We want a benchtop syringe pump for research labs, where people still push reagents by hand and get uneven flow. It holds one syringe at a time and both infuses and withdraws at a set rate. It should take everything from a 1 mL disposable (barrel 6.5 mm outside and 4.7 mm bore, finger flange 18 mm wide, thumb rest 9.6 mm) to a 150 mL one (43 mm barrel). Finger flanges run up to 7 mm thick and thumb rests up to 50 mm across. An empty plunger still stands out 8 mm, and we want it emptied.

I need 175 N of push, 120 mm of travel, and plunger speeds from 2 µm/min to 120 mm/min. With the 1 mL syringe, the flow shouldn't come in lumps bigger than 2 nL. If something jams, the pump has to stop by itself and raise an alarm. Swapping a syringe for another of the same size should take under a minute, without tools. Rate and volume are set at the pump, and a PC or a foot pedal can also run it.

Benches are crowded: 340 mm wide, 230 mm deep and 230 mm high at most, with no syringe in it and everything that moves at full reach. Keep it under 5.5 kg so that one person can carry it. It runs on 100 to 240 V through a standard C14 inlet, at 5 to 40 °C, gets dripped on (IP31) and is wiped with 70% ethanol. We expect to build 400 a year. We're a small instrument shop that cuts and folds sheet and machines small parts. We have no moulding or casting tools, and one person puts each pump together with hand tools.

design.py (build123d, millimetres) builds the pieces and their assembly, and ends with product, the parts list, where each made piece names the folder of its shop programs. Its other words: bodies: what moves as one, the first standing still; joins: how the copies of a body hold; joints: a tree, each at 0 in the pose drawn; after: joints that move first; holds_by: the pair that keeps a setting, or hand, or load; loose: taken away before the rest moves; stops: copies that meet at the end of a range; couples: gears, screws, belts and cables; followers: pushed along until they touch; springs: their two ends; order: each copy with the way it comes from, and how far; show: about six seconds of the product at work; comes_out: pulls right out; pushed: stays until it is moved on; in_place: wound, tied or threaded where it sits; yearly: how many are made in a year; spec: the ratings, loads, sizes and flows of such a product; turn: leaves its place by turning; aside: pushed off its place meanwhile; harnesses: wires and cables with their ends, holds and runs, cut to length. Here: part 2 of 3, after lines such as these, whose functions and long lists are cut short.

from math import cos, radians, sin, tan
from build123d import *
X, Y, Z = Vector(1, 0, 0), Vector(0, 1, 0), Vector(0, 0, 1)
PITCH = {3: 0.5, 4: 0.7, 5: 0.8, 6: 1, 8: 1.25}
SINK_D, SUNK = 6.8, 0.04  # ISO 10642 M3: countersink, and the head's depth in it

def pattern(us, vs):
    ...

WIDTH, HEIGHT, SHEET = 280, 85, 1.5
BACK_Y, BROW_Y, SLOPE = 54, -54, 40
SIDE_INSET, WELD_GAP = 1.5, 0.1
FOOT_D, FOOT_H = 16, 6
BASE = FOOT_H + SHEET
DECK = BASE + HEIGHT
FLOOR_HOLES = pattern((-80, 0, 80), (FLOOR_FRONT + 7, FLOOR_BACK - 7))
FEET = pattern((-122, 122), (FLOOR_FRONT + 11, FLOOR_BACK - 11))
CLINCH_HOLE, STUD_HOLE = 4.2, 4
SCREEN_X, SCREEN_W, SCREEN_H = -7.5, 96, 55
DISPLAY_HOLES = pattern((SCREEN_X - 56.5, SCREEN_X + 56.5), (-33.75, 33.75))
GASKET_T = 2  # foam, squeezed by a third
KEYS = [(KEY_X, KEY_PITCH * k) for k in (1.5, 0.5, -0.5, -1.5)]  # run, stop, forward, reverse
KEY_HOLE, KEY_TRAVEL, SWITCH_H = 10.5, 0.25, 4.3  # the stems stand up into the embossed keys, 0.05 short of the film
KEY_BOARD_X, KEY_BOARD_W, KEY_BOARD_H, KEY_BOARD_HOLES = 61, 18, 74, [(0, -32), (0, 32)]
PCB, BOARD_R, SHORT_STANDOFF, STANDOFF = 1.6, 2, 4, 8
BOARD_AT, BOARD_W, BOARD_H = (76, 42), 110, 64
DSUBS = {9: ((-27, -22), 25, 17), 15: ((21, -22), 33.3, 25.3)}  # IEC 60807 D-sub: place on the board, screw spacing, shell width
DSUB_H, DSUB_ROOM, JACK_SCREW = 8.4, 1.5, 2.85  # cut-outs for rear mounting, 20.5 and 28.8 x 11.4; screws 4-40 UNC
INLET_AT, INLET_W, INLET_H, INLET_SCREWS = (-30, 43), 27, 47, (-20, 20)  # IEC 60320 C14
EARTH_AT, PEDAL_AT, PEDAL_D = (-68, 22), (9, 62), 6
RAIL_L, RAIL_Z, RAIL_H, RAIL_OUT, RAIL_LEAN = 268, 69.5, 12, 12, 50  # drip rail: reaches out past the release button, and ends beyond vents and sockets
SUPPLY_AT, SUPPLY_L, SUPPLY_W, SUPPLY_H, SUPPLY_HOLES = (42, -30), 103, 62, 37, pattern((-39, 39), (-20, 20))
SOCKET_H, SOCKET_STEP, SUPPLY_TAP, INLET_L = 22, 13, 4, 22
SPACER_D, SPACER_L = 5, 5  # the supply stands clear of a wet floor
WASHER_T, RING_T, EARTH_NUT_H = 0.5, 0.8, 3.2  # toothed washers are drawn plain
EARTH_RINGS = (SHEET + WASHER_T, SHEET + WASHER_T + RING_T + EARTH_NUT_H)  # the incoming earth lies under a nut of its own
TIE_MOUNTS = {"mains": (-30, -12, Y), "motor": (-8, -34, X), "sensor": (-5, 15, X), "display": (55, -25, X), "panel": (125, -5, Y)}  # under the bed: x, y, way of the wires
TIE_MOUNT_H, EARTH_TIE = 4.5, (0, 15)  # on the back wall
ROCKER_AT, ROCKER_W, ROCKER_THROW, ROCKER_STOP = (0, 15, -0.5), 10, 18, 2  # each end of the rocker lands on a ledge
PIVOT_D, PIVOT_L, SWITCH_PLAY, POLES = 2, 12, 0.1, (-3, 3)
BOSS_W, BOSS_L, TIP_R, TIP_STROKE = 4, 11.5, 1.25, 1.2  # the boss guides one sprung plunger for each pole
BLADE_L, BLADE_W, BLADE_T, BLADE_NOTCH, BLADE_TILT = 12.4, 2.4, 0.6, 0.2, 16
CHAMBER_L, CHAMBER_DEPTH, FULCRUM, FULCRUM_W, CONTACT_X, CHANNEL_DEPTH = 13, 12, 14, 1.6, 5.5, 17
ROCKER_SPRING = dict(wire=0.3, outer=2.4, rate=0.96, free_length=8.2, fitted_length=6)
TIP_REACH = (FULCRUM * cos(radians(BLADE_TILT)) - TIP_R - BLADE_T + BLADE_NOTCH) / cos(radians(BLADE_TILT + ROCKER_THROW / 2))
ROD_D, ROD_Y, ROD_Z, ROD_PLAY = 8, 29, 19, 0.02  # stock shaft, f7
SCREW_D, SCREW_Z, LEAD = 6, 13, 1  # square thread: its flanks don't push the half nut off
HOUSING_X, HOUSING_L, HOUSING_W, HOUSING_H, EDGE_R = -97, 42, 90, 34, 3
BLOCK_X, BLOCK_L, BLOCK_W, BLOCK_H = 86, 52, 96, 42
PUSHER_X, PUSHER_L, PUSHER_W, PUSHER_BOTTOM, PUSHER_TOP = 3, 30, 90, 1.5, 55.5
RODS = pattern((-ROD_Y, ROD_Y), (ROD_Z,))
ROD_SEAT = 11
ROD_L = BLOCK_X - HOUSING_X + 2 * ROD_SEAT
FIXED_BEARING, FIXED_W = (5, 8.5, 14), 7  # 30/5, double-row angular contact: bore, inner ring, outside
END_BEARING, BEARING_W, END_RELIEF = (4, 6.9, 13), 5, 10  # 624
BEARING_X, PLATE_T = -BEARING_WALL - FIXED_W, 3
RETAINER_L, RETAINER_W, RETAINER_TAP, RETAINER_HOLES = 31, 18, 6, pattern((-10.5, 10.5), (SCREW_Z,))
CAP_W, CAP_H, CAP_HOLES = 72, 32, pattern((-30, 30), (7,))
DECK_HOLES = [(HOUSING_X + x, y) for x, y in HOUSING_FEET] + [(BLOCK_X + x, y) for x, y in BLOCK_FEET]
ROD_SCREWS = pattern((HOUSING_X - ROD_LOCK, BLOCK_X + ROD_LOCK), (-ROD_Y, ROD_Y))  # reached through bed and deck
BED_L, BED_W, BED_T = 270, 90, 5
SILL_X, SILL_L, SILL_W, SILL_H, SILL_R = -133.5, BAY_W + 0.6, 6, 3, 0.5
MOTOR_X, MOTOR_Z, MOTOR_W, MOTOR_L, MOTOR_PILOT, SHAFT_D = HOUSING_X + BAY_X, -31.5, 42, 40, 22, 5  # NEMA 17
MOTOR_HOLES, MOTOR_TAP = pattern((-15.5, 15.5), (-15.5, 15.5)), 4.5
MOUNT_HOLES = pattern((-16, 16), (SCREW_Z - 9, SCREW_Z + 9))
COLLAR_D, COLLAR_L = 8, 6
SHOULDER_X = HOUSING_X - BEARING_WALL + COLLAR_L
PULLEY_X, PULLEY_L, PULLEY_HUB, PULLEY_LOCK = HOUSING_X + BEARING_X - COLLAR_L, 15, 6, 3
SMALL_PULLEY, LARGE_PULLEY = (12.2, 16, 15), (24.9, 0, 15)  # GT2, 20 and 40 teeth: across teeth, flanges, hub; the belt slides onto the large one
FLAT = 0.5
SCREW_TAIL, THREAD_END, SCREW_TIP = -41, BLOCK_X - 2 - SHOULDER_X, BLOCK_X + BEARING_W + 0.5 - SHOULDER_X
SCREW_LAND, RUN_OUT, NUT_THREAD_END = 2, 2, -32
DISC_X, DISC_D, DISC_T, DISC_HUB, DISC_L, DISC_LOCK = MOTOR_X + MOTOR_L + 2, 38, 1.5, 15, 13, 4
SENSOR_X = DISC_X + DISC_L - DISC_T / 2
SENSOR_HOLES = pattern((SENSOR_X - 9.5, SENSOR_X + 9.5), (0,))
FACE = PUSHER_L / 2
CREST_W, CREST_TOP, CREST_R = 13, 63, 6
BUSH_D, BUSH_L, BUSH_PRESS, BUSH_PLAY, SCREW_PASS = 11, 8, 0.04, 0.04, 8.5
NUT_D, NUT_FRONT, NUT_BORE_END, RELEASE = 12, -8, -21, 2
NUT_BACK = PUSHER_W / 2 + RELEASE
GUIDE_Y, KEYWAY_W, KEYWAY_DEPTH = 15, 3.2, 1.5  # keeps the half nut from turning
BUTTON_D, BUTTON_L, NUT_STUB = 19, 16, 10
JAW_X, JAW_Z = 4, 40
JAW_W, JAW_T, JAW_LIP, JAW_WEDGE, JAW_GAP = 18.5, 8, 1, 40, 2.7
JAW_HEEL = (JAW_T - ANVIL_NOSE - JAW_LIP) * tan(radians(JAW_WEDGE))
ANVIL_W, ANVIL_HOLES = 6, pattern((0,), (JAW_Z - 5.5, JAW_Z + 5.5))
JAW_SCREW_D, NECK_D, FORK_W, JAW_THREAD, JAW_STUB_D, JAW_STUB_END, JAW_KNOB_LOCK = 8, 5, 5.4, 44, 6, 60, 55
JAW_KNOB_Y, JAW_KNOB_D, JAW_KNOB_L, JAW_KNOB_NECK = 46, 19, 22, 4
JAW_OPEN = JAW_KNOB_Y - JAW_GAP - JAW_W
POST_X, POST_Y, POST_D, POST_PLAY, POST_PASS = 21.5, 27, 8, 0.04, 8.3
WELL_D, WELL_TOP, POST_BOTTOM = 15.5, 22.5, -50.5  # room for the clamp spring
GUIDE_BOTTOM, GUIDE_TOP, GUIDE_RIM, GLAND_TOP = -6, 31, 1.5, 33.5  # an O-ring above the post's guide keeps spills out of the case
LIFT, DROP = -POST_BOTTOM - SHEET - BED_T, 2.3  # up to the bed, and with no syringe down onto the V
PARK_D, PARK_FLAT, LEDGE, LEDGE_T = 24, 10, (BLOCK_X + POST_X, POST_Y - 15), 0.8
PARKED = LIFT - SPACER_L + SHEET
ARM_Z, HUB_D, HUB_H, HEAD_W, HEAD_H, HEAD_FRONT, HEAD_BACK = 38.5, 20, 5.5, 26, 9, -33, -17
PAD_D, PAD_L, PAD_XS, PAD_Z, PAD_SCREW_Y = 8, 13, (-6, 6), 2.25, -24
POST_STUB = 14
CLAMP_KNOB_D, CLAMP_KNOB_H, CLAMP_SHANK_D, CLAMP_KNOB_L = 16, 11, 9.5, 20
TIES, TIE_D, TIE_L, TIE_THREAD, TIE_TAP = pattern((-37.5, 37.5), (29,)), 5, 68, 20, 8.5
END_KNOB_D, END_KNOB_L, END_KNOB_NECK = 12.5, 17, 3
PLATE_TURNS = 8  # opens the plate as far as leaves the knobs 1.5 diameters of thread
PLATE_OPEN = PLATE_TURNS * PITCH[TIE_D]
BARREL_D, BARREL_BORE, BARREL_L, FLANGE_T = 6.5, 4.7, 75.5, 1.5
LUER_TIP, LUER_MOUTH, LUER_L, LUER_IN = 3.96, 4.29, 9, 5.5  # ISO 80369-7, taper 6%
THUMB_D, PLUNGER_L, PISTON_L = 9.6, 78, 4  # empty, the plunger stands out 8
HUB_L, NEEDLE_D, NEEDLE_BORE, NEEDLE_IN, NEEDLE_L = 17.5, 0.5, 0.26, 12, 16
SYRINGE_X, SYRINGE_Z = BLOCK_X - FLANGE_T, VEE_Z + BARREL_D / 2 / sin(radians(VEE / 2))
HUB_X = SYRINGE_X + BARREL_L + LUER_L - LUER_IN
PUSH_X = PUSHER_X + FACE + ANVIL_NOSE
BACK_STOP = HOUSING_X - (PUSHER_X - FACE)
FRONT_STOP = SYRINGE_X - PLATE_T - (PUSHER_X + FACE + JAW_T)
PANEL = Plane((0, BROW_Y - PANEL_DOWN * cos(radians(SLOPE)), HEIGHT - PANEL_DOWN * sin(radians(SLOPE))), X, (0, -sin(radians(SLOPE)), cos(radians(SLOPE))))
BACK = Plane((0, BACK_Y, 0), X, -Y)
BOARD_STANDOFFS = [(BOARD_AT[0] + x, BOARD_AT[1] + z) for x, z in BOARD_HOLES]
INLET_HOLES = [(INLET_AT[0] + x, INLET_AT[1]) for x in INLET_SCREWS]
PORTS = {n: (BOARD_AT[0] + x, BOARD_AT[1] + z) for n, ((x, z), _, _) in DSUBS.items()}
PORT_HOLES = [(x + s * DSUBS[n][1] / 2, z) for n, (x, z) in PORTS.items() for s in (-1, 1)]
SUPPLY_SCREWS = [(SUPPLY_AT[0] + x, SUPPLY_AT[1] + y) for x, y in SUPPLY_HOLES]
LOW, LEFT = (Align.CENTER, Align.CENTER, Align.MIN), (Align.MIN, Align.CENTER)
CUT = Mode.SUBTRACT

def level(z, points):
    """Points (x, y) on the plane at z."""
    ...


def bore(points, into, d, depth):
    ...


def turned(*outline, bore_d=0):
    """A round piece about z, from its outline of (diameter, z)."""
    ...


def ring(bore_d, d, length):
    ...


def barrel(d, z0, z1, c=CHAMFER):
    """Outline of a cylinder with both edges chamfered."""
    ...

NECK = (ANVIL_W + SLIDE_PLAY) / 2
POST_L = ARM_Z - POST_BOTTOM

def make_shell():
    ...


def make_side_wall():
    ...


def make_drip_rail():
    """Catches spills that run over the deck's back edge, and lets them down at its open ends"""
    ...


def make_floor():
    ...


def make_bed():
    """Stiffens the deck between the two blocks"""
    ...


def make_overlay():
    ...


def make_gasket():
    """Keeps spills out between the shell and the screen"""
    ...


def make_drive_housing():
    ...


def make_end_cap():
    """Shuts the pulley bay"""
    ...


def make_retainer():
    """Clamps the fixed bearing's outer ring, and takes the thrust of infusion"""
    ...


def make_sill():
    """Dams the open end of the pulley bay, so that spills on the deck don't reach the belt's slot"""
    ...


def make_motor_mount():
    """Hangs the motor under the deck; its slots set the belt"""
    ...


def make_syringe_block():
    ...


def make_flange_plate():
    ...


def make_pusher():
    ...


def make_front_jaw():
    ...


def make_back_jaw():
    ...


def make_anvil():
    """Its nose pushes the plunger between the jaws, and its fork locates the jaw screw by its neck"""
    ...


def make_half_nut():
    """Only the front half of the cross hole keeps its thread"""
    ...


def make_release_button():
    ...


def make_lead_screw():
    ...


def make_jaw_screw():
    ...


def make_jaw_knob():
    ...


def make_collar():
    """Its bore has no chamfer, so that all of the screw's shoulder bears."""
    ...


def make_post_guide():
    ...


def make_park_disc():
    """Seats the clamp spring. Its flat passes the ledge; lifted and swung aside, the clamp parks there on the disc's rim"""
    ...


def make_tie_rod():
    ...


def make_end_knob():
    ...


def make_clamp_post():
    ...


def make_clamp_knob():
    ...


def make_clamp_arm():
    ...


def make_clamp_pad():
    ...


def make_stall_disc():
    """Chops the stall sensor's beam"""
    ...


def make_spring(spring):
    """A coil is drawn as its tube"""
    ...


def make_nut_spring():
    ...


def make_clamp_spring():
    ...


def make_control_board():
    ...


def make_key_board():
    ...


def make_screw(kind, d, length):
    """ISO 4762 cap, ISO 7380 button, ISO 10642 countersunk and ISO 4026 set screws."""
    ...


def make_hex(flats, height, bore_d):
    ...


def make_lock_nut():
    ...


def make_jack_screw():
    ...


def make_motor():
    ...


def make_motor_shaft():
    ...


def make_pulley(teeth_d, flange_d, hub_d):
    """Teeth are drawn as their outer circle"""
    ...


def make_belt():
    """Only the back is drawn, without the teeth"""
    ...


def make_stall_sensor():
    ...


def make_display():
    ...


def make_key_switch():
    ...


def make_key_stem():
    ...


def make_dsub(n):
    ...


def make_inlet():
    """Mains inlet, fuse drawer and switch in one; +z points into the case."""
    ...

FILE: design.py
def make_rocker():
    with BuildPart() as rocker:
        with BuildSketch(Plane.XZ):
            Polygon((-7.5, -2), (0, -2), (7.5, -4.5), (7.5, ROCKER_STOP), (-7.5, ROCKER_STOP), align=None)
        extrude(amount=ROCKER_W / 2, both=True)
        split(bisect_by=Plane.XY.rotated((0, ROCKER_THROW, 0)).offset(ROCKER_STOP), keep=Keep.BOTTOM)
        Cylinder(PIVOT_D / 2, PIVOT_L, rotation=(90, 0, 0))
        with Locations(Rot(0, ROCKER_THROW / 2, 0)):
            Box(BOSS_W, ROCKER_W, BOSS_L, align=LOW)
            with Locations(*pattern((0,), POLES)):
                Cylinder(TIP_R + SWITCH_PLAY / 2, BOSS_L, align=LOW, mode=CUT)
    return rocker.part


def make_rocker_plunger():
    with BuildPart() as plunger:
        Cylinder(TIP_R, TIP_REACH - ROCKER_SPRING["fitted_length"], align=(Align.CENTER, Align.CENTER, Align.MAX))
        Sphere(TIP_R, arc_size1=0, align=LOW)
    return plunger.part


def make_contact_blade():
    """A see-saw on its notch: as the plunger passes the knife edge, it tips onto the fixed contact and the rocker snaps over"""
    with BuildPart() as blade:
        with BuildSketch(Plane.XZ):
            with Locations((0, BLADE_NOTCH)):
                Rectangle(BLADE_L, BLADE_T, align=(Align.CENTER, Align.MAX))
                RegularPolygon(BLADE_NOTCH, 4, mode=CUT)
        extrude(amount=BLADE_W / 2, both=True)
    return blade.part


def make_pedal_socket():
    with BuildPart() as socket:
        add(turned((PEDAL_D, -3), (PEDAL_D, SHEET), (9, SHEET), (9, 14)))
        bore([(0, 0, -3)], Z, 3.6, 15)
    return socket.part


def make_supply():
    with BuildPart() as supply:
        Box(SUPPLY_L, SUPPLY_W, SUPPLY_H, align=LOW)
        with Locations((-SUPPLY_L / 2, 0, SOCKET_H), (SUPPLY_L / 2, 0, SOCKET_H)):  # mains socket at the left, 24 V at the right
            Box(2 * SOCKET_STEP, SUPPLY_W - 3, SUPPLY_H, align=LOW, mode=CUT)
        bore(level(0, SUPPLY_HOLES), Z, 3, SUPPLY_TAP)
    return supply.part


def make_tie_mount():
    with BuildPart() as mount:
        Box(19, 19, 1.5, align=LOW)
        Box(8, 8, TIE_MOUNT_H, align=LOW)
        with Locations((0, 0, 1.5)):
            Box(4, 8, 1.5, align=LOW, mode=CUT)
    return mount.part


def make_syringe_barrel():
    end = BARREL_L + LUER_L
    with BuildPart() as syringe:
        add(turned((BARREL_D, 0), (BARREL_D, BARREL_L - 0.5), (LUER_TIP + 0.06 * LUER_L, BARREL_L), (LUER_TIP, end), bore_d=1.6))
        with BuildSketch():
            SlotOverall(18, 9.5, rotation=90)
        extrude(amount=FLANGE_T)
        bore([(0, 0, 0)], Z, BARREL_BORE, BARREL_L - 1.5)
        with Locations(*[Location((0, 0, BARREL_L - 1.5 - 5.76 * k), (0, 0, -90)) for k in range(1, 11)]):  # ticks at 0.1 mL
            Torus(BARREL_D / 2, 0.2, major_angle=120, align=None, mode=CUT)
    return syringe.part


def make_plunger():
    return turned((THUMB_D, 0), (THUMB_D, FLANGE_T), (4.4, FLANGE_T), (4.4, PLUNGER_L))


def make_needle_hub():
    with BuildPart() as hub:
        add(turned((7.6, 0), (7.6, 1), (5.8, 1), (5.8, 9), (4, 14), (2, HUB_L)))
        add(turned((LUER_MOUTH, 0), (LUER_MOUTH - 0.06 * LUER_L, LUER_L), (NEEDLE_D, NEEDLE_IN), (NEEDLE_D, HUB_L)), mode=CUT)
    return hub.part


def make_needle_cap():
    with BuildPart() as cap:
        add(turned((8, 4.5), (8, 6), (7.2, 6), (6, 39)))
        add(turned((5.8, 4.5), (5.8, 9), (4.6, 38)), mode=CUT)
    return cap.part


def place(x, y, z, way=Z):
    """A place so high above the deck, with the piece's z along way; its x points up if it lies."""
    return Plane((x, y, DECK + z), X if abs(way.Z) else Z, way).location


def on_panel(x, y, z=0, flip=False):
    return Pos(0, 0, BASE) * PANEL.location * Location((x, y, z), (0, 180 * flip, 0))


def on_back(x, z, depth=0, flip=False):
    return Pos(0, 0, BASE) * BACK.location * Location((x, z, depth), (0, 180 * flip, 0))


def on_switch(y=0, depth=0, lean=0):
    return on_back(*INLET_AT) * Pos(ROCKER_AT) * Location((0, y, depth), (0, lean, 0))


def on_boss(y, reach):
    return on_switch(y, 0, ROCKER_THROW / 2) * Pos(0, 0, reach)


def upright(x):
    """For flat pieces that stand across the deck, from x toward the right."""
    return Plane((x, 0, DECK), Y, X).location


if __name__ == "__main__":
    cap6, cap16, block_screw = make_screw("cap", 3, 6), make_screw("cap", 3, 16), make_screw("cap", 4, 16)
    button6, button8, set5 = make_screw("button", 3, 6), make_screw("button", 3, 8), make_screw("set", 3, 5)
    rod_screw, sunk10, jack_screw = make_screw("set", 4, 8), make_screw("sunk", 3, 10), make_jack_screw()
    clinch, standoff = turned((CLINCH_HOLE, -0.9), (CLINCH_HOLE, 0), (6.3, 0), (6.3, 1.5), bore_d=3), ring(3, CLINCH_HOLE, STANDOFF)
    side, collar, tie, knob, pad = make_side_wall(), make_collar(), make_tie_rod(), make_end_knob(), make_clamp_pad()
    foot, switch, stem = turned((13.4, -FOOT_H), (FOOT_D, 0)), make_key_switch(), make_key_stem()
    rod, bush = turned(*barrel(ROD_D - ROD_PLAY, 0, ROD_L)), turned(*barrel(BUSH_D + BUSH_PRESS, 0, BUSH_L, 0.3), bore_d=ROD_D + BUSH_PLAY)
    spacer, button10 = ring(3.2, SPACER_D, SPACER_L), make_screw("button", 3, 10)
    post_x, under, plate_x = BLOCK_X + POST_X, -SHEET - BED_T, SYRINGE_X - PLATE_T
    assembly = Compound(children=[
        Location((0, 0, BASE)) * make_shell(),  # Shell-1
        *[Plane((x, 0, BASE), Y, X).location * side for x in (SIDE_INSET - WIDTH / 2, WIDTH / 2 - SIDE_INSET - SHEET)],  # Side wall
        Location((0, 0, FOOT_H)) * make_floor(),  # Floor-1
        Location((0, BACK_Y, BASE + RAIL_Z)) * make_drip_rail(),  # Drip rail-1
        *[Location((x, y, FOOT_H)) * foot for x, y in FEET],  # Foot
        *[Location((x, y, BASE + SHEET)) * clinch for x, y in FLOOR_HOLES],  # Floor nut
        *[place(x, y, FOOT_H - DECK, -Z) * button6 for x, y in FLOOR_HOLES],  # Floor screw
        place(0, 0, under) * make_bed(),  # Bed-1
        *[place(x, y, under, -Z) * block_screw for x, y in DECK_HOLES],  # Block screw
        place(HOUSING_X, 0, 0) * make_drive_housing(),  # Drive housing-1
        upright(HOUSING_X - HOUSING_L) * make_end_cap(),  # End cap-1
        *[place(HOUSING_X - HOUSING_L, y, z, -X) * button6 for y, z in CAP_HOLES],  # End cap screw
        place(SILL_X, 0, 0) * make_sill(),  # Sill-1
        place(BLOCK_X, 0, 0) * make_syringe_block(),  # Syringe block-1
        *[place(HOUSING_X - ROD_SEAT, y, z, X) * rod for y, z in RODS],  # Guide rod
        *[place(x, y, ROD_Z - (ROD_D - ROD_PLAY) / 2 - 8, -Z) * rod_screw for x, y in ROD_SCREWS],  # Rod screw
        place(SHOULDER_X, 0, SCREW_Z, X) * make_lead_screw(),  # Lead screw-1
        *[place(x, 0, SCREW_Z, X) * collar for x in (SHOULDER_X - COLLAR_L, PULLEY_X)],  # Collar
        place(HOUSING_X + BEARING_X, 0, SCREW_Z, X) * ring(*FIXED_BEARING[:2], FIXED_W),  # Fixed bearing inner-1
        place(HOUSING_X + BEARING_X, 0, SCREW_Z, X) * ring(*FIXED_BEARING[1:], FIXED_W),  # Fixed bearing outer-1
        upright(HOUSING_X + BEARING_X - PLATE_T) * make_retainer(),  # Retainer-1
        *[place(HOUSING_X + BEARING_X - PLATE_T + SUNK, y, z, -X) * make_screw("sunk", 3, 8) for y, z in RETAINER_HOLES],  # Retainer screw
        place(BLOCK_X, 0, SCREW_Z, X) * ring(*END_BEARING[:2], BEARING_W),  # End bearing inner-1
        place(BLOCK_X, 0, SCREW_Z, X) * ring(*END_BEARING[1:], BEARING_W),  # End bearing outer-1
        place(PULLEY_X, 0, SCREW_Z, -X) * make_pulley(*LARGE_PULLEY),  # Large pulley-1
        place(PULLEY_X - PULLEY_L, 0, SCREW_Z, -X) * make_lock_nut(),  # Lock nut-1
        upright(MOTOR_X - PLATE_T) * make_motor_mount(),  # Motor mount-1
        *[place(MOTOR_X - PLATE_T, y, z, -X) * make_screw("button", 4, 10) for y, z in MOUNT_HOLES],  # Mount screw
        place(MOTOR_X, 0, MOTOR_Z, -X) * make_motor(),  # Motor-1
        place(MOTOR_X, 0, MOTOR_Z, -X) * make_motor_shaft(),  # Motor shaft-1
        *[place(MOTOR_X - PLATE_T, y, MOTOR_Z + z, -X) * cap6 for y, z in MOTOR_HOLES],  # Motor screw
        place(PULLEY_X, 0, MOTOR_Z, -X) * make_pulley(*SMALL_PULLEY),  # Small pulley-1
        place(PULLEY_X - PULLEY_HUB - 1.5, 0, SCREW_Z, -X) * make_belt(),  # Belt-1
        place(DISC_X, 0, MOTOR_Z, X) * make_stall_disc(),  # Stall disc-1
        *[place(x, 0, z - SHAFT_D / 2 + FLAT - 5, -Z) * set5 for x, z in ((PULLEY_X - PULLEY_LOCK, SCREW_Z), (PULLEY_X - PULLEY_LOCK, MOTOR_Z), (DISC_X + DISC_LOCK, MOTOR_Z))],  # Hub screw
        place(SENSOR_X, 0, under, -Z) * make_stall_sensor(),  # Stall sensor-1
        *[place(x, y, under - 2, -Z) * button6 for x, y in SENSOR_HOLES],  # Sensor screw
        place(PUSHER_X, 0, 0) * make_pusher(),  # Pusher-1
        *[place(PUSHER_X + x, y, z, X) * bush for x in (-FACE, FACE - BUSH_L) for y, z in RODS],  # Bush
        place(PUSHER_X, 0, SCREW_Z, Y) * make_half_nut(),  # Half nut-1
        place(PUSHER_X, NUT_BORE_END, SCREW_Z, Y) * make_nut_spring(),  # Nut spring-1
        place(PUSHER_X, NUT_BACK, SCREW_Z, Y) * make_release_button(),  # Release button-1
        place(PUSHER_X + NUT_D / 2 - KEYWAY_DEPTH + 8.2, GUIDE_Y, SCREW_Z, X) * make_screw("set", 3, 8),  # Guide screw, thread lock-1
        place(PUSHER_X, -JAW_GAP, 0) * make_front_jaw(),  # Front jaw-1
        place(PUSHER_X, JAW_GAP, 0) * make_back_jaw(),  # Back jaw-1
        place(PUSHER_X, 0, 0) * make_anvil(),  # Anvil-1
        *[place(PUSHER_X - FACE + 3.5, y, z, -X) * cap16 for y, z in ANVIL_HOLES],  # Anvil screw
        place(PUSHER_X + JAW_X, 0, JAW_Z, Y) * make_jaw_screw(),  # Jaw screw-1
        place(PUSHER_X + JAW_X, -JAW_KNOB_Y, JAW_Z, -Y) * make_jaw_knob(),  # Jaw knob-1
        place(PUSHER_X + JAW_X, -JAW_KNOB_LOCK, JAW_Z - JAW_STUB_D / 2 + FLAT - 5, -Z) * set5,  # Hub screw-4
        upright(plate_x) * make_flange_plate(),  # Flange plate-1
        *[place(SYRINGE_X, y, z, X) * tie for y, z in TIES],  # Tie rod
        *[place(plate_x + SUNK, y, z, -X) * sunk10 for y, z in TIES],  # Tie screw
        *[place(BLOCK_X + BLOCK_L, y, z, X) * knob for y, z in TIES],  # End knob
        place(post_x, POST_Y, POST_BOTTOM) * make_clamp_post(),  # Clamp post-1
        place(post_x, POST_Y, POST_BOTTOM) * make_clamp_spring(),  # Clamp spring-1
        place(post_x, POST_Y, 0) * make_post_guide(),  # Post guide-1
        place(post_x, POST_Y, (GUIDE_TOP + GLAND_TOP) / 2) * Torus((7.5 + 1.8) / 2, 1.8 / 2),  # Post O-ring-1
        place(post_x, POST_Y, POST_BOTTOM - SHEET) * make_park_disc(),  # Park disc-1
        place(post_x, POST_Y, POST_BOTTOM - SHEET, -Z) * make_screw("button", 5, 10),  # Post screw-1
        place(*LEDGE, under, -Z) * spacer,  # Ledge spacer-1
        place(*LEDGE, under - SPACER_L, -Z) * ring(3.2, 9, LEDGE_T),  # Ledge washer-1
        place(*LEDGE, under - SPACER_L - LEDGE_T, -Z) * button10,  # Ledge screw-1
        place(post_x, POST_Y, ARM_Z) * make_clamp_arm(),  # Clamp arm-1
        *[place(post_x + x, POST_Y + HEAD_FRONT, ARM_Z + PAD_Z, Y) * pad for x in PAD_XS],  # Clamp pad
        *[place(post_x + x, POST_Y + PAD_SCREW_Y, ARM_Z + HEAD_H - SUNK) * sunk10 for x in PAD_XS],  # Pad screw
        place(post_x, POST_Y, ARM_Z + HUB_H) * make_clamp_knob(),  # Clamp knob-1
        on_panel(0, 0) * make_overlay(),  # Overlay-1
        on_panel(SCREEN_X, 0, -SHEET - GASKET_T) * make_gasket(),  # Gasket-1
        on_panel(SCREEN_X, 0, -STANDOFF) * make_display(),  # Display-1
        *[on_panel(x, y, 0, True) * standoff for x, y in DISPLAY_HOLES],  # Display standoff
        *[on_panel(x, y, -STANDOFF - PCB, True) * button6 for x, y in DISPLAY_HOLES],  # Display screw
        on_panel(KEY_BOARD_X, 0, -SHORT_STANDOFF - PCB) * make_key_board(),  # Key board-1
        *[on_panel(KEY_BOARD_X + x, y, 0, True) * ring(3, CLINCH_HOLE, SHORT_STANDOFF) for x, y in KEY_BOARD_HOLES],  # Key standoff
        *[on_panel(KEY_BOARD_X + x, y, -SHORT_STANDOFF - PCB, True) * make_screw("button", 3, 5) for x, y in KEY_BOARD_HOLES],  # Key board screw
        *[on_panel(x, y, -SHORT_STANDOFF) * switch for x, y in KEYS],  # Key switch
        *[on_panel(x, y, -SHORT_STANDOFF) * stem for x, y in KEYS],  # Key stem
        on_back(*BOARD_AT, STANDOFF) * make_control_board(),  # Control board-1
        *[on_back(x, z) * standoff for x, z in BOARD_STANDOFFS],  # Board standoff
        *[on_back(x, z, STANDOFF + PCB) * button6 for x, z in BOARD_STANDOFFS],  # Board screw
        on_back(*PORTS[9], STANDOFF) * make_dsub(9),  # Serial socket-1
        on_back(*PORTS[15], STANDOFF) * make_dsub(15),  # Control socket-1
        *[on_back(x, z, 0, True) * jack_screw for x, z in PORT_HOLES],  # Jack screw
        on_back(*PEDAL_AT) * make_pedal_socket(),  # Pedal socket-1
        on_back(*PEDAL_AT, 0, True) * make_hex(8, 2, PEDAL_D),  # Pedal nut-1
        on_back(*INLET_AT) * make_inlet(),  # Mains inlet-1
        on_switch() * make_rocker(),  # Rocker-1
        *[on_boss(y, 0) * make_spring(ROCKER_SPRING) for y in POLES],  # Rocker spring
        *[on_boss(y, TIP_REACH) * make_rocker_plunger() for y in POLES],  # Rocker plunger
        *[on_switch(y, FULCRUM, -BLADE_TILT) * make_contact_blade() for y in POLES],  # Contact blade
        *[on_back(x, z, SHEET) * clinch for x, z in INLET_HOLES],  # Inlet nut
        *[on_back(x, z, -2.5, True) * button8 for x, z in INLET_HOLES],  # Inlet screw
        on_back(*EARTH_AT) * turned((4, 0), (4, 11.5), (3.1, 12)),  # Earth stud-1
        *[on_back(*EARTH_AT, up) * ring(4.3, 8, WASHER_T) for up in (SHEET, EARTH_RINGS[1] + RING_T)],  # Earth washer
        *[on_back(*EARTH_AT, up + RING_T) * make_hex(7, EARTH_NUT_H, 4) for up in (EARTH_RINGS[0], EARTH_RINGS[1] + WASHER_T)],  # Earth nut
        Location((*SUPPLY_AT, BASE + SPACER_L)) * make_supply(),  # Power supply-1
        *[Location((x, y, BASE)) * spacer for x, y in SUPPLY_SCREWS],  # Supply spacer
        *[place(x, y, FOOT_H - DECK, -Z) * ring(3.2, 6, WASHER_T) for x, y in SUPPLY_SCREWS],  # Supply washer
        *[place(x, y, FOOT_H - WASHER_T - DECK, -Z) * button10 for x, y in SUPPLY_SCREWS],  # Supply screw
        *[Plane((x, y, DECK + under), way, -Z).location * make_tie_mount() for x, y, way in TIE_MOUNTS.values()],  # Tie mount
        on_back(*EARTH_TIE, SHEET) * make_tie_mount(),  # Tie mount-6
        place(SYRINGE_X, 0, SYRINGE_Z, X) * make_syringe_barrel(),  # Syringe barrel-1
        place(PUSH_X, 0, SYRINGE_Z, X) * make_plunger(),  # Plunger-1
        place(PUSH_X + PLUNGER_L, 0, SYRINGE_Z, X) * turned(*barrel(BARREL_BORE, 0, PISTON_L, 0.3)),  # Piston-1
        place(HUB_X, 0, SYRINGE_Z, X) * make_needle_hub(),  # Needle hub-1
        place(HUB_X + NEEDLE_IN, 0, SYRINGE_Z, X) * ring(NEEDLE_BORE, NEEDLE_D, HUB_L - NEEDLE_IN + NEEDLE_L),  # Needle-1
        place(HUB_X, 0, SYRINGE_Z, X) * make_needle_cap(),  # Needle cap-1
    ])


def copies(name, *numbers):
    return [f"{name}-{n}" for n in numbers]


def every(name, count):
    return copies(name, *range(1, count + 1))


def made(name, material, finish, **more):
    return {name: {"folder": name.lower().replace(" ", "_"), "material": material, "finish": finish, **more}}


def bought(what, *names, **more):
    return {name: {"bought": what, **more} for name in names}


def thread(male, d, start, end, pitch=None):
    return {"male": male, "d": d, "pitch": pitch or PITCH[d], "from": start, "to": end}


def point(location):
    return list(location.position)


def step(put, way, travel=30):
    return {"put": [put] if isinstance(put, str) else put, "from": list(way), "travel": travel}


def led_in(put, *path):
    return {"put": [put] if isinstance(put, str) else put, "path": [list(move) for move in path]}


def group(name, first, *steps):
    return {"group": name, "steps": [{"put": [first] if isinstance(first, str) else first}, *steps]}


ALLOY, BRASS, BRONZE, RUBBER = "aluminium 6061-T6", "brass C360", "phosphor bronze", "rubber EPDM"
STEEL, FREE_STEEL, HARD_STEEL = "stainless steel 304", "stainless steel 303", "stainless steel 420"
GREY, BLACK, MIRROR = "#3c3c3f anodised aluminium", "#1c1c1e anodised aluminium", "polished stainless steel"
CLINCHING = dict(material=HARD_STEEL, finish="stainless steel")  # the hardened 400-series grade, which clinches in 304 sheet
OUT = PANEL.z_dir
TURNS = 360 / LEAD
BELT_RATIO = 40 / 20
JAW_TURNS = 360 / PITCH[JAW_SCREW_D]
SYRINGE = "1 mL Luer slip syringe"
NEEDLE = "25G x 16 needle with cap"
INLET = "mains inlet C14 with fuse T2A and two-pole switch 250 V, 5 N; springs wire {wire}, free length {free_length}, {rate} N/mm".format(**ROCKER_SPRING)
LOCKED = [("Guide screw, thread lock-1", "Pusher-1"), ("Release button-1", "Half nut-1"), ("Clamp knob-1", "Clamp post-1"), ("Post screw-1", "Clamp post-1"), ("Ledge screw-1", "Bed-1"),
          *zip(every("Tie screw", 2), every("Tie rod", 2)),
          *zip(every("Hub screw", 4), ("Large pulley-1", "Small pulley-1", "Stall disc-1", "Jaw knob-1")),
          *zip(every("Rod screw", 4), ["Drive housing-1"] * 2 + ["Syringe block-1"] * 2), *[(screw, "Drive housing-1") for screw in every("Mount screw", 4) + every("Retainer screw", 2)],
          *[(screw, "Motor-1") for screw in every("Motor screw", 4)], *[(screw, "Anvil-1") for screw in every("Anvil screw", 2)]]
CLAMP = ["Clamp post-1", "Park disc-1", "Post screw-1", "Clamp arm-1", *every("Clamp pad", 2), *every("Pad screw", 2), "Clamp knob-1"]
KEY_NAMES = ("run", "stop", "forward", "reverse")
EACH_POLE = list(enumerate(POLES, 1))
ROCKER_SPRINGS, ROCKER_PLUNGERS, BLADES = (every(name, len(POLES)) for name in ("Rocker spring", "Rocker plunger", "Contact blade"))


def plug(ref, board="Control board-1"):
    return {"board": board, "ref": ref}


def end(on, by, at, out, row, **more):
    return {"on": on, "by": by, "at": point(at) if isinstance(at, Location) else at, "out": list(out), "row": list(row), **more}


def on_supply(by, side, y):
    """All of the supply's leads plug in, and are long enough to do so with the floor held 75 off."""
    return end("Power supply-1", by, [SUPPLY_AT[0] + side * (SUPPLY_L - SOCKET_STEP) / 2, SUPPLY_AT[1] + y, BASE + SPACER_L + SOCKET_H], Z, Y)


def tab(x, z):
    return end("Mains inlet-1", "spade 4.8", on_back(INLET_AT[0] + x, INLET_AT[1] + z, INLET_L), -Y, Z)


def tie(name):
    x, y, way = TIE_MOUNTS[name]
    return {"tie": f"Tie mount-{list(TIE_MOUNTS).index(name) + 1}", "at": [x, y, DECK - SHEET - BED_T - TIE_MOUNT_H - 2], "along": list(way)}


def straight(a, b, amps, nets, colours):
    """Signal wires from pin 1 to pin 1 and onward."""
    return [[net, f"{a}.{n}", f"{b}.{n}", f"AWG26 {colour}", amps] for n, (net, colour) in enumerate(zip(nets.split(), colours.split()), 1)]


HARNESSES = [
    {"name": "Mains", "after": "Post screw-1", "ends": {"l": tab(7, 15), "n": tab(-7, 15), "supply": on_supply("JST VH 3", -1, -8)},
     "holds": {"a": {"at": [-30, 4, 73], "along": [0, -1, 0.7]}, "t": tie("mains")},
     "runs": [["l", 21, "a"], ["n", 21, "a"], {"via": ["a", 18, "t", 125, [-30, -30, 64], [-34, -28, 40], [-24, -38, 42], [-12, -38, 60], "supply"], "cover": "sleeve"}],
     "wires": [["L", "l.1", "supply.3", "0.75 mm2 brown", 0.7], ["N", "n.1", "supply.1", "0.75 mm2 blue", 0.7]]},
    {"name": "Earth", "after": "Earth washer-1",
     "ends": {"inlet": tab(0, -12), "stud": end("Earth stud-1", "ring M4", on_back(*EARTH_AT, EARTH_RINGS[0]), X + Z, -Y),
              "link": end("Earth stud-1", "ring M4", on_back(*EARTH_AT, EARTH_RINGS[1]), X - Z, -Y, after="Earth nut-1"), "supply": on_supply("spade 4.8", -1, 20)},
     "holds": {"t": {"tie": "Tie mount-6", "at": point(on_back(*EARTH_TIE, SHEET + TIE_MOUNT_H + 1.5)), "along": list(X)}},
     "runs": [["inlet", 70, [-42, 10, 40], [-52, 30, 43], "stud"], ["link", 62, [-35, 46, 16], "t", 130, [12, 30, 24], [2, 18, 45], [-2, 4, 66], "supply"]],
     "wires": [["PE", "inlet.1", "stud.1", "0.75 mm2 green-yellow"], ["PE", "link.1", "supply.1", "0.75 mm2 green-yellow"]]},
    {"name": "24 V", "after": "Post screw-1", "ends": {"board": plug("J1"), "supply": on_supply("JST VH 2", 1, 12)},
     "runs": [{"via": ["board", 150, [32, 12, 36], [52, 14, 30], [66, 12, 56], [80, -8, 64], "supply"], "cover": "sleeve"}],
     "wires": [["VIN", "board.1", "supply.1", "AWG20 red", 1.5], ["GND", "board.2", "supply.2", "AWG20 black", 1.5]]},
    {"name": "Motor", "after": "Post screw-1", "ends": {"board": {**plug("J2"), "keyed": "black housing"}, "motor": end("Motor-1", "JST PH 6", [MOTOR_X + MOTOR_L - 5, 0, DECK + MOTOR_Z - MOTOR_W / 2 - 6], -Z, Y)},
     "holds": {"t": tie("motor")}, "runs": [{"via": ["motor", 145, [-70, -20, 24], [-58, -42, 45], [-40, -42, 74], "t", 110, [22, -15, 74], [24, 8, 64], "board"], "cover": "braid"}],
     "wires": [[net, f"board.{n}", f"motor.{pin}", f"AWG24 {colour}", 1] for n, (net, pin, colour) in enumerate((("OB1", 1, "black"), ("OB2", 4, "green"), ("OA2", 3, "red"), ("OA1", 6, "blue")), 1)]},
    {"name": "Panel", "after": "Post screw-1",
     "ends": {"display": end("Display-1", "JST XH 4", on_panel(SCREEN_X, 26, -STANDOFF - PCB - 7), -OUT, X, keyed="label"), "keys": plug("J1", "Key board-1"), "j3": plug("J3"), "j4": plug("J4")},
     "holds": {"t1": tie("display"), "t2": tie("panel")},
     "runs": [["display", 95, [10, -48, 60], "t1", 82, "t2", 65, [129, 15, 55], "j3"], ["keys", 112, [85, -55, 62], "t2"], ["t2", 50, [127, 15, 71], "j4"]],
     "wires": [*straight("j3", "display", 0.3, "+5V LCD_OUT LCD_IN GND", "red yellow green black"),
               *straight("j4", "keys", 0.01, "KEY4 KEY3 KEY2 KEY1 GND", "white grey violet orange black")]},
    {"name": "Stall sensor", "after": "Post screw-1", "ends": {"board": plug("J5"), "sensor": end("Stall sensor-1", "lead", [SENSOR_X + 6.5, 0, DECK - SHEET - BED_T - 7], X, Y, pitch=1.5)},
     "holds": {"t": tie("sensor")}, "runs": [["sensor", 52, [-34, 10, 80], "t", 75, [40, 18, 78], "board"]], "wires": straight("board", "sensor", 0.02, "+5V STALL GND", "red white black")},
    {"name": "Pedal", "after": "Post screw-1", "ends": {"board": plug("J6"), "socket": end("Pedal socket-1", "solder", on_back(*PEDAL_AT, 14), -Y, X, pitch=4)},
     "runs": [["socket", 55, [22, 24, 71], "board"]], "wires": straight("board", "socket", 0.01, "PEDAL_IN GND", "white black")},
]


def act(name, joint, grip, at, by, *curve):
    return {"act": name, "joint": joint, "from": curve[0][0], "to": curve[-1][0], "grip": grip, "at": point(at), "hold": "Shell-1", "by": by, "curve": [list(p) for p in curve], "source": "worked"}


CLAMP_GRIP = place(BLOCK_X + POST_X, POST_Y, ARM_Z + HUB_H + CLAMP_KNOB_L - CLAMP_KNOB_H / 2)
ACTS = [
    act("switch on", "switch", "Rocker-1", on_switch() * Pos(6, 0, -4), [*ROCKER_SPRINGS, *map(list, zip(ROCKER_PLUNGERS, BLADES))], (0, 5), (7, 4.3), (9, 1), (11, -1.8), (ROCKER_THROW, -2.5)),
    act("press the release", "release", "Release button-1", place(PUSHER_X, NUT_BACK + BUTTON_L, SCREW_Z), ["Nut spring-1"], (0, 11.4), (RELEASE, 15)),
    act("slide the pusher back", "feed", "Pusher-1", place(PUSHER_X, 0, CREST_TOP - 3), [["Bush-1", "Guide rod-1"], "grease"], (0, 3), (-2, 2), (BACK_STOP, 2)),  # with the release held in
    act("open the jaws", "jaws", "Jaw knob-1", place(PUSHER_X + JAW_X, -JAW_KNOB_Y - 13, JAW_Z), [["Front jaw-1", "Jaw screw-1"], "grease"], (0, 60), (45, 10), (1080, 10)),
    act("loosen the flange plate", "front knob", "End knob-1", place(BLOCK_X + BLOCK_L + 10, *TIES[0]), [["End knob-1", "Syringe block-1"]], (0, 150), (30, 5), (1080, 5)),
    act("open the flange plate", "plate", "Flange plate-1", place(SYRINGE_X - PLATE_T / 2, TIES[0][0], BLOCK_H - 2), [["Tie rod-1", "Syringe block-1"]], (0, 0.05), (2.4, 0.05)),
    act("spring clamp", "clamp.slide", "Clamp knob-1", CLAMP_GRIP, ["Clamp spring-1", ["Post O-ring-1", "Clamp post-1"]], (0, 19), (LIFT, 37)),
    act("swing the clamp aside", "clamp.turn", "Clamp knob-1", CLAMP_GRIP, ["the spring's end rubs on its disc", ["Post O-ring-1", "Clamp post-1"]], (0, 60), (90, 45)),
    act("lift the syringe out", "syringe", "Syringe barrel-1", place(BLOCK_X + BLOCK_L + 10, 0, SYRINGE_Z), [], (0, 0.05), (60, 0.05)),
    act("key press", "run stem", "Key stem-1", on_panel(*KEYS[0]), ["the bought switch's dome", "the overlay's film"], (0, 0.4), (0.15, 3.6), (0.2, 3.5), (KEY_TRAVEL, 4.7)),  # the finger lies on the overlay
]

product = {
    "name": "Benchtop laboratory syringe pump",
    "yearly": 400,
    "pieces": {
        **made("Shell", STEEL, MIRROR), **made("Side wall", STEEL, MIRROR), **made("Floor", STEEL, "brushed stainless steel"), **made("Drip rail", STEEL, MIRROR),
        **made("Bed", ALLOY, "aluminium"), **made("Motor mount", STEEL, "stainless steel"), **made("End cap", "aluminium 5052-H32", GREY),
        **made("Drive housing", ALLOY, GREY), **made("Syringe block", ALLOY, GREY), **made("Pusher", ALLOY, GREY),
        **made("Retainer", STEEL, "stainless steel"), **made("Park disc", STEEL, "stainless steel"), **made("Post guide", BRONZE, "bronze"), **made("Collar", BRASS, "brass"),
        **made("Lead screw", FREE_STEEL, "stainless steel", threads=[thread(True, 5, [0, 0, SCREW_TAIL], [0, 0, NUT_THREAD_END])]),
        **made("Half nut", BRASS, "brass", threads=[thread(True, 6, [0, 0, NUT_BACK], [0, 0, NUT_BACK + NUT_STUB])]),
        **made("Release button", ALLOY, BLACK, threads=[thread(False, 6, [0, 0, 0], [0, 0, NUT_STUB + 1.5])]),
        **made("Nut spring", STEEL, "stainless steel"), **made("Clamp spring", STEEL, "stainless steel"),
        **made("Front jaw", ALLOY, GREY, threads=[thread(False, JAW_SCREW_D, [JAW_X, -JAW_HEEL, JAW_Z], [JAW_X, -JAW_W, JAW_Z])]),
        **made("Back jaw", ALLOY, GREY, threads=[thread(False, JAW_SCREW_D, [JAW_X, JAW_HEEL, JAW_Z], [JAW_X, JAW_W, JAW_Z])]),

        **made("Jaw screw", FREE_STEEL, "stainless steel", threads=[thread(True, JAW_SCREW_D, [0, 0, s * NECK], [0, 0, s * JAW_THREAD]) for s in (-1, 1)]),
        **made("Anvil", ALLOY, GREY), **made("Jaw knob", ALLOY, BLACK), **made("Stall disc", ALLOY, BLACK),
        **made("Flange plate", HARD_STEEL, "stainless steel"),
        **made("Tie rod", FREE_STEEL, "stainless steel", threads=[thread(False, 3, [0, 0, 0], [0, 0, TIE_TAP]), thread(True, TIE_D, [0, 0, TIE_L - TIE_THREAD], [0, 0, TIE_L])]),
        **made("End knob", ALLOY, BLACK, threads=[thread(False, TIE_D, [0, 0, 0], [0, 0, END_KNOB_L])]),
        **made("Clamp post", FREE_STEEL, "stainless steel", threads=[thread(True, 5, [0, 0, POST_L], [0, 0, POST_L + POST_STUB])]),
        **made("Clamp knob", FREE_STEEL, "stainless steel", threads=[thread(False, 5, [0, 0, 0], [0, 0, POST_STUB - HUB_H + 1.5])]),
        **made("Clamp arm", ALLOY, BLACK), **made("Clamp pad", "acetal (POM)", "black plastic"),
        **made("Overlay", "PET", "#101012 plastic", flexible=True), **made("Gasket", "foam", "black foam"), **made("Sill", RUBBER, "black rubber"),
        **made("Control board", "FR4", "green"), **made("Key board", "FR4", "green"),
        **bought("ISO7380 M3x6", "Floor screw", "End cap screw", "Sensor screw", "Display screw", "Board screw"), **bought("ISO7380 M3x5", "Key board screw"),
        **bought("ISO7380 M3x10", "Supply screw", "Ledge screw"), **bought("ISO10642 M3x8", "Retainer screw"), **bought("ORING 7.5x1.8", "Post O-ring", material=RUBBER),
        **bought("round spacer 3.2 x 5 x 5", "Supply spacer", "Ledge spacer", material=FREE_STEEL, finish="stainless steel"),
        **bought("hardened, hard-chromed shaft 8 f7 x 205", "Guide rod", material="hardened shaft steel", finish="chrome"),
        **bought("oil-filled sintered bush 8 x 11 x 8", "Bush", material="sintered bronze", finish="bronze"),
        **{name: {"bought": f"toothed lock washer DIN 6798 M{d}", "material": STEEL, "finish": "stainless steel"} for name, d in (("Supply washer", 3), ("Earth washer", 4))},
        **bought("ISO7380 M3x8", "Inlet screw"), **bought("ISO7380 M5x10", "Post screw"), **bought("ISO10642 M3x10", "Pad screw", "Tie screw", material=STEEL, finish="blackened steel"),
        **bought("ISO4762 M3x6", "Motor screw"), **bought("ISO7380 M4x10", "Mount screw"), **bought("ISO4762 M3x16", "Anvil screw"), **bought("ISO4762 M4x16", "Block screw"),
        **bought("ISO4026 M3x5", "Hub screw"), **bought("ISO4026 M3x8", "Guide screw, thread lock", finish="blackened steel"), **bought("ISO4026 M4x8", "Rod screw"),
        **bought("ISO7040 M5", "Lock nut"), **bought("ISO4032 M4", "Earth nut"), **bought("STUD M4x12", "Earth stud", **CLINCHING),
        **bought("CLINCH M3", "Floor nut", "Inlet nut", **CLINCHING), **bought("STANDOFF M3x8", "Display standoff", "Board standoff", **CLINCHING),
        **bought("STANDOFF M3x4", "Key standoff", **CLINCHING),
        **bought("double-row angular contact ball bearing 30/5-2RS, 5 x 14 x 7, C0 0.95 kN", "Fixed bearing inner", "Fixed bearing outer", material="bearing steel 100Cr6", finish="steel"),
        **bought("BEARING 624", "End bearing inner", "End bearing outer", material="stainless steel 440C", finish="stainless steel"),  # sealed, as it lies under the V
        **bought("adhesive cable tie mount 19 x 19", "Tie mount", material="ABS", finish="white plastic"),
        **bought("FOOT 16x6", "Foot"), **bought("large washer ISO 7093 for M3", "Ledge washer", material=STEEL, finish="stainless steel"),
        **bought("stepper motor NEMA 17, double shaft, 1.8 deg, 0.4 N m, 1 A, 24 V", "Motor", finish="black paint", grams=260, threads=[thread(False, 3, [x, y, 0], [x, y, -MOTOR_TAP]) for x, y in MOTOR_HOLES]),
        **bought("stepper motor NEMA 17, double shaft, 1.8 deg, 0.4 N m, 1 A, 24 V", "Motor shaft", finish="steel", grams=11),
        **bought("toothed pulley GT2, 20 teeth, two flanges, bore 5", "Small pulley", material=ALLOY, finish="aluminium", threads=[thread(False, 3, [-2.5, 0, PULLEY_LOCK], [-7.5, 0, PULLEY_LOCK])]),
        **bought("toothed pulley GT2, 40 teeth, no flanges, bore 5", "Large pulley", material=ALLOY, finish="aluminium", threads=[thread(False, 3, [-2.5, 0, PULLEY_LOCK], [-7.5, 0, PULLEY_LOCK])]),
        **bought("toothed belt 150-GT2-6", "Belt", material="rubber CR", finish="black rubber"),
        **bought("slotted optical sensor 5 V, with leads", "Stall sensor", finish="black plastic", grams=3),
        **bought("4.3 inch serial touch display 5 V 1.3 W", "Display", finish="#d9dee4 plastic", grams=95),
        **bought("tactile switch 6 x 6 x 4.3, 1.6 N", "Key switch", "Key stem", finish="black plastic", grams=0.15),
        **{name: {"bought": f"D-sub {n} socket, upright, for boards", "finish": "nickel", "grams": n,
                  "threads": [thread(False, JACK_SCREW, [s * DSUBS[n][1] / 2, 0, SHEET - STANDOFF], [s * DSUBS[n][1] / 2, 0, -1], 0.635) for s in (-1, 1)]}
           for name, n in (("Serial socket", 9), ("Control socket", 15))},
        **bought("D-sub jack screw 4-40", "Jack screw", material=BRASS, finish="nickel", threads=[thread(True, JACK_SCREW, [0, 0, 0], [0, 0, -6], 0.635)]),
        **bought("3.5 mm panel jack with nut", "Pedal socket", finish="black plastic", grams=3, threads=[thread(True, PEDAL_D, [0, 0, -3], [0, 0, SHEET], 0.5)]),
        **bought("3.5 mm panel jack with nut", "Pedal nut", finish="nickel", grams=0.5, threads=[thread(False, PEDAL_D, [0, 0, 0], [0, 0, 2], 0.5)]),
        **bought(INLET, "Mains inlet", finish="black plastic", grams=28), **bought(INLET, "Rocker", finish="black plastic", grams=1),
        **bought(INLET, "Rocker plunger", material="PBT-GF30 V0", finish="white plastic"), **bought(INLET, "Contact blade", material="brass C260", finish="silver"),
        **bought(INLET, "Rocker spring", material=STEEL, finish="stainless steel"),
        **bought("enclosed power supply 100-240 V to 24 V 65 W, with JST VH sockets", "Power supply", finish="aluminium", grams=250, threads=[thread(False, 3, [x, y, 0], [x, y, SUPPLY_TAP]) for x, y in SUPPLY_HOLES]),
        **bought(SYRINGE, "Syringe barrel", material="PP medical", finish="clear", prop=True), **bought(SYRINGE, "Plunger", material="PP medical", finish="white plastic"),
        **bought(SYRINGE, "Piston", material=RUBBER, finish="black rubber"),
        **bought(NEEDLE, "Needle hub", material="PP medical", finish="#f08a28 plastic", prop=True), **bought(NEEDLE, "Needle", material=STEEL, finish="stainless steel", prop=True),
        **bought(NEEDLE, "Needle cap", material="PP medical", finish="clear", prop=True),
    },
    "bodies": {
        "frame": ["Shell-1"],
        "rotor": ["Motor shaft-1", "Small pulley-1", "Stall disc-1", *copies("Hub screw", 2, 3)],
        "screw": ["Lead screw-1", *every("Collar", 2), "Fixed bearing inner-1", "End bearing inner-1", "Large pulley-1", "Hub screw-1", "Lock nut-1"],
        "pusher": ["Pusher-1", *every("Bush", 4), "Anvil-1", *every("Anvil screw", 2), "Guide screw, thread lock-1", "Nut spring-1"],
        "nut": ["Half nut-1", "Release button-1"],
        "jaw screw": ["Jaw screw-1", "Jaw knob-1", "Hub screw-4"], "front jaw": ["Front jaw-1"], "back jaw": ["Back jaw-1"],
        "plate": ["Flange plate-1", *every("Tie rod", 2), *every("Tie screw", 2)], "front knob": ["End knob-1"], "back knob": ["End knob-2"],
        "clamp": CLAMP,
        "syringe": ["Syringe barrel-1", "Needle hub-1", "Needle-1", "Needle cap-1"], "plunger": ["Plunger-1", "Piston-1"],
        "rocker": ["Rocker-1", *ROCKER_SPRINGS], **{f"tip {n}": [f"Rocker plunger-{n}"] for n, _ in EACH_POLE}, **{f"contact {n}": [f"Contact blade-{n}"] for n, _ in EACH_POLE},
        **{f"{name} stem": [stem] for name, stem in zip(KEY_NAMES, every("Key stem", 4))},
    },
    "joins": [
        *[[wall, "Shell-1", "weld"] for wall in every("Side wall", 2)],  # TIG from inside; the seam under the deck is welded tight, the rest in stitches
        *[[part, "Shell-1", "press"] for part in (*every("Floor nut", 6), *every("Inlet nut", 2), *every("Display standoff", 4), *every("Board standoff", 4), *every("Key standoff", 2), "Earth stud-1")],
        *[[foot, "Floor-1", "glue"] for foot in every("Foot", 4)], ["Overlay-1", "Shell-1", "glue"], ["Gasket-1", "Shell-1", "glue"], ["Sill-1", "Shell-1", "glue"], ["Drip rail-1", "Shell-1", "glue"],
        ["Drive housing-1", "Shell-1", "glue"], ["Syringe block-1", "Shell-1", "glue"],  # bedded on flange sealant, which shuts the deck's holes; the screws carry the load
        *[[mount, "Bed-1", "glue"] for mount in every("Tie mount", len(TIE_MOUNTS))], ["Tie mount-6", "Shell-1", "glue"],
        *[[*pair, "glue"] for pair in LOCKED],  # medium thread lock, which a key undoes
        *[[bush, "Pusher-1", "press"] for bush in every("Bush", 4)], ["Post guide-1", "Syringe block-1", "press"], ["End bearing outer-1", "Syringe block-1", "press"],
        *[[switch, "Key board-1", "solder"] for switch in every("Key switch", 4)],
        ["Serial socket-1", "Control board-1", "solder"], ["Control socket-1", "Control board-1", "solder"],
        ["Needle hub-1", "Syringe barrel-1", "press"],  # a Luer taper, pushed on by hand
    ],
    "joints": [
        {"name": "motor", "type": "hinge", "on": "frame", "moves": "rotor", "at": [MOTOR_X, 0, DECK + MOTOR_Z], "axis": [-1, 0, 0], "range": [BACK_STOP * TURNS * BELT_RATIO, FRONT_STOP * TURNS * BELT_RATIO]},
        {"name": "screw", "type": "hinge", "on": "frame", "moves": "screw", "at": [HOUSING_X + BEARING_X + FIXED_W / 2, 0, DECK + SCREW_Z], "axis": [-1, 0, 0], "range": [BACK_STOP * TURNS, FRONT_STOP * TURNS]},
        {"name": "feed", "type": "slide", "on": "frame", "moves": "pusher", "at": [PUSHER_X, 0, DECK + ROD_Z], "axis": [1, 0, 0], "range": [BACK_STOP, FRONT_STOP]},
        {"name": "release", "type": "slide", "on": "pusher", "moves": "nut", "at": [PUSHER_X, GUIDE_Y, DECK + SCREW_Z], "axis": [0, -1, 0], "range": [0, RELEASE]},
        {"name": "jaws", "type": "hinge", "on": "pusher", "moves": "jaw screw", "at": [PUSHER_X + JAW_X, 0, DECK + JAW_Z], "axis": [0, -1, 0], "range": [-JAW_GAP * JAW_TURNS, JAW_OPEN * JAW_TURNS]},
        *[{"name": name, "type": "slide", "on": "pusher", "moves": name, "at": [PUSHER_X + JAW_X, s * JAW_W / 2, DECK + JAW_Z], "axis": [0, s, 0], "range": [-JAW_GAP, JAW_OPEN]}
          for name, s in (("front jaw", -1), ("back jaw", 1))],
        {"name": "plate", "type": "slide", "on": "frame", "moves": "plate", "at": [BLOCK_X, 0, DECK + TIES[0][1]], "axis": [-1, 0, 0], "range": [-FLANGE_T, PLATE_OPEN],
         "after": {"front knob": PLATE_TURNS * 360, "back knob": PLATE_TURNS * 360}, "holds_by": ["End knob-1", "Syringe block-1"]},
        *[{"name": name, "type": "screw", "on": "plate", "moves": name, "at": [BLOCK_X + BLOCK_L, y, DECK + z], "axis": [1, 0, 0], "pitch": PITCH[TIE_D], "range": [0, 19 * 360], "comes_out": True}
          for name, (y, z) in zip(("front knob", "back knob"), TIES)],
        {"name": "clamp", "type": "turn-slide", "on": "frame", "moves": "clamp", "at": [BLOCK_X + POST_X, POST_Y, DECK + WELL_TOP], "axis": [0, 0, 1],
         "range": {"slide": [-DROP, LIFT], "turn": [-180, 180]}, "after": {"clamp.slide": LIFT}},
        {"name": "syringe", "type": "slide", "on": "frame", "moves": "syringe", "at": [BLOCK_X + POST_X, 0, DECK + SYRINGE_Z], "axis": [0, 0, 1], "range": [0, 90], "loose": True,
         "after": {"clamp.slide": PARKED, "clamp.turn": 90, "jaws": 720, "front knob": 360, "back knob": 360}},
        {"name": "plunger", "type": "slide", "on": "syringe", "moves": "plunger", "at": [BLOCK_X, 0, DECK + SYRINGE_Z], "axis": [1, 0, 0], "range": [0, FRONT_STOP]},
        {"name": "switch", "type": "hinge", "on": "frame", "moves": "rocker", "at": point(on_switch()), "axis": [0, 0, -1], "range": [0, ROCKER_THROW], "holds_by": ["Rocker plunger-1", "Contact blade-1"]},
        *[{"name": f"tip {n}", "type": "slide", "on": "rocker", "moves": f"tip {n}", "at": point(on_boss(y, BOSS_L)), "axis": list(-Plane(on_boss(y, 0)).z_dir), "range": [0, TIP_STROKE]} for n, y in EACH_POLE],
        *[{"name": f"contact {n}", "type": "hinge", "on": "frame", "moves": f"contact {n}", "at": point(on_switch(y, FULCRUM)), "axis": [0, 0, 1], "range": [0, 2 * BLADE_TILT]} for n, y in EACH_POLE],
        *[{"name": f"{name} stem", "type": "slide", "on": "frame", "moves": f"{name} stem", "at": point(on_panel(x, y, -2)), "axis": list(-OUT), "range": [0, KEY_TRAVEL]} for name, (x, y) in zip(KEY_NAMES, KEYS)],  # the overlay flexes with them
    ],
    "stops": [
        {"joint": "feed", "at": BACK_STOP, "between": ["Pusher-1", "Drive housing-1"]}, {"joint": "feed", "at": FRONT_STOP, "between": ["Front jaw-1", "Flange plate-1"]},
        {"joint": "release", "at": RELEASE, "between": ["Release button-1", "Pusher-1"]}, {"joint": "clamp.slide", "at": LIFT, "between": ["Park disc-1", "Bed-1"]},
        {"joint": "clamp.slide", "at": -DROP, "between": ["Clamp arm-1", "Syringe block-1"]}, {"joint": "front jaw", "at": JAW_OPEN, "between": ["Front jaw-1", "Jaw knob-1"]},
        *[{"joint": "switch", "at": at, "between": ["Rocker-1", "Mains inlet-1"]} for at in (0, ROCKER_THROW)],
        *[{"joint": f"contact {n}", "at": at, "between": [f"Contact blade-{n}", "Mains inlet-1"]} for n, _ in EACH_POLE for at in (0, 2 * BLADE_TILT)],
    ],
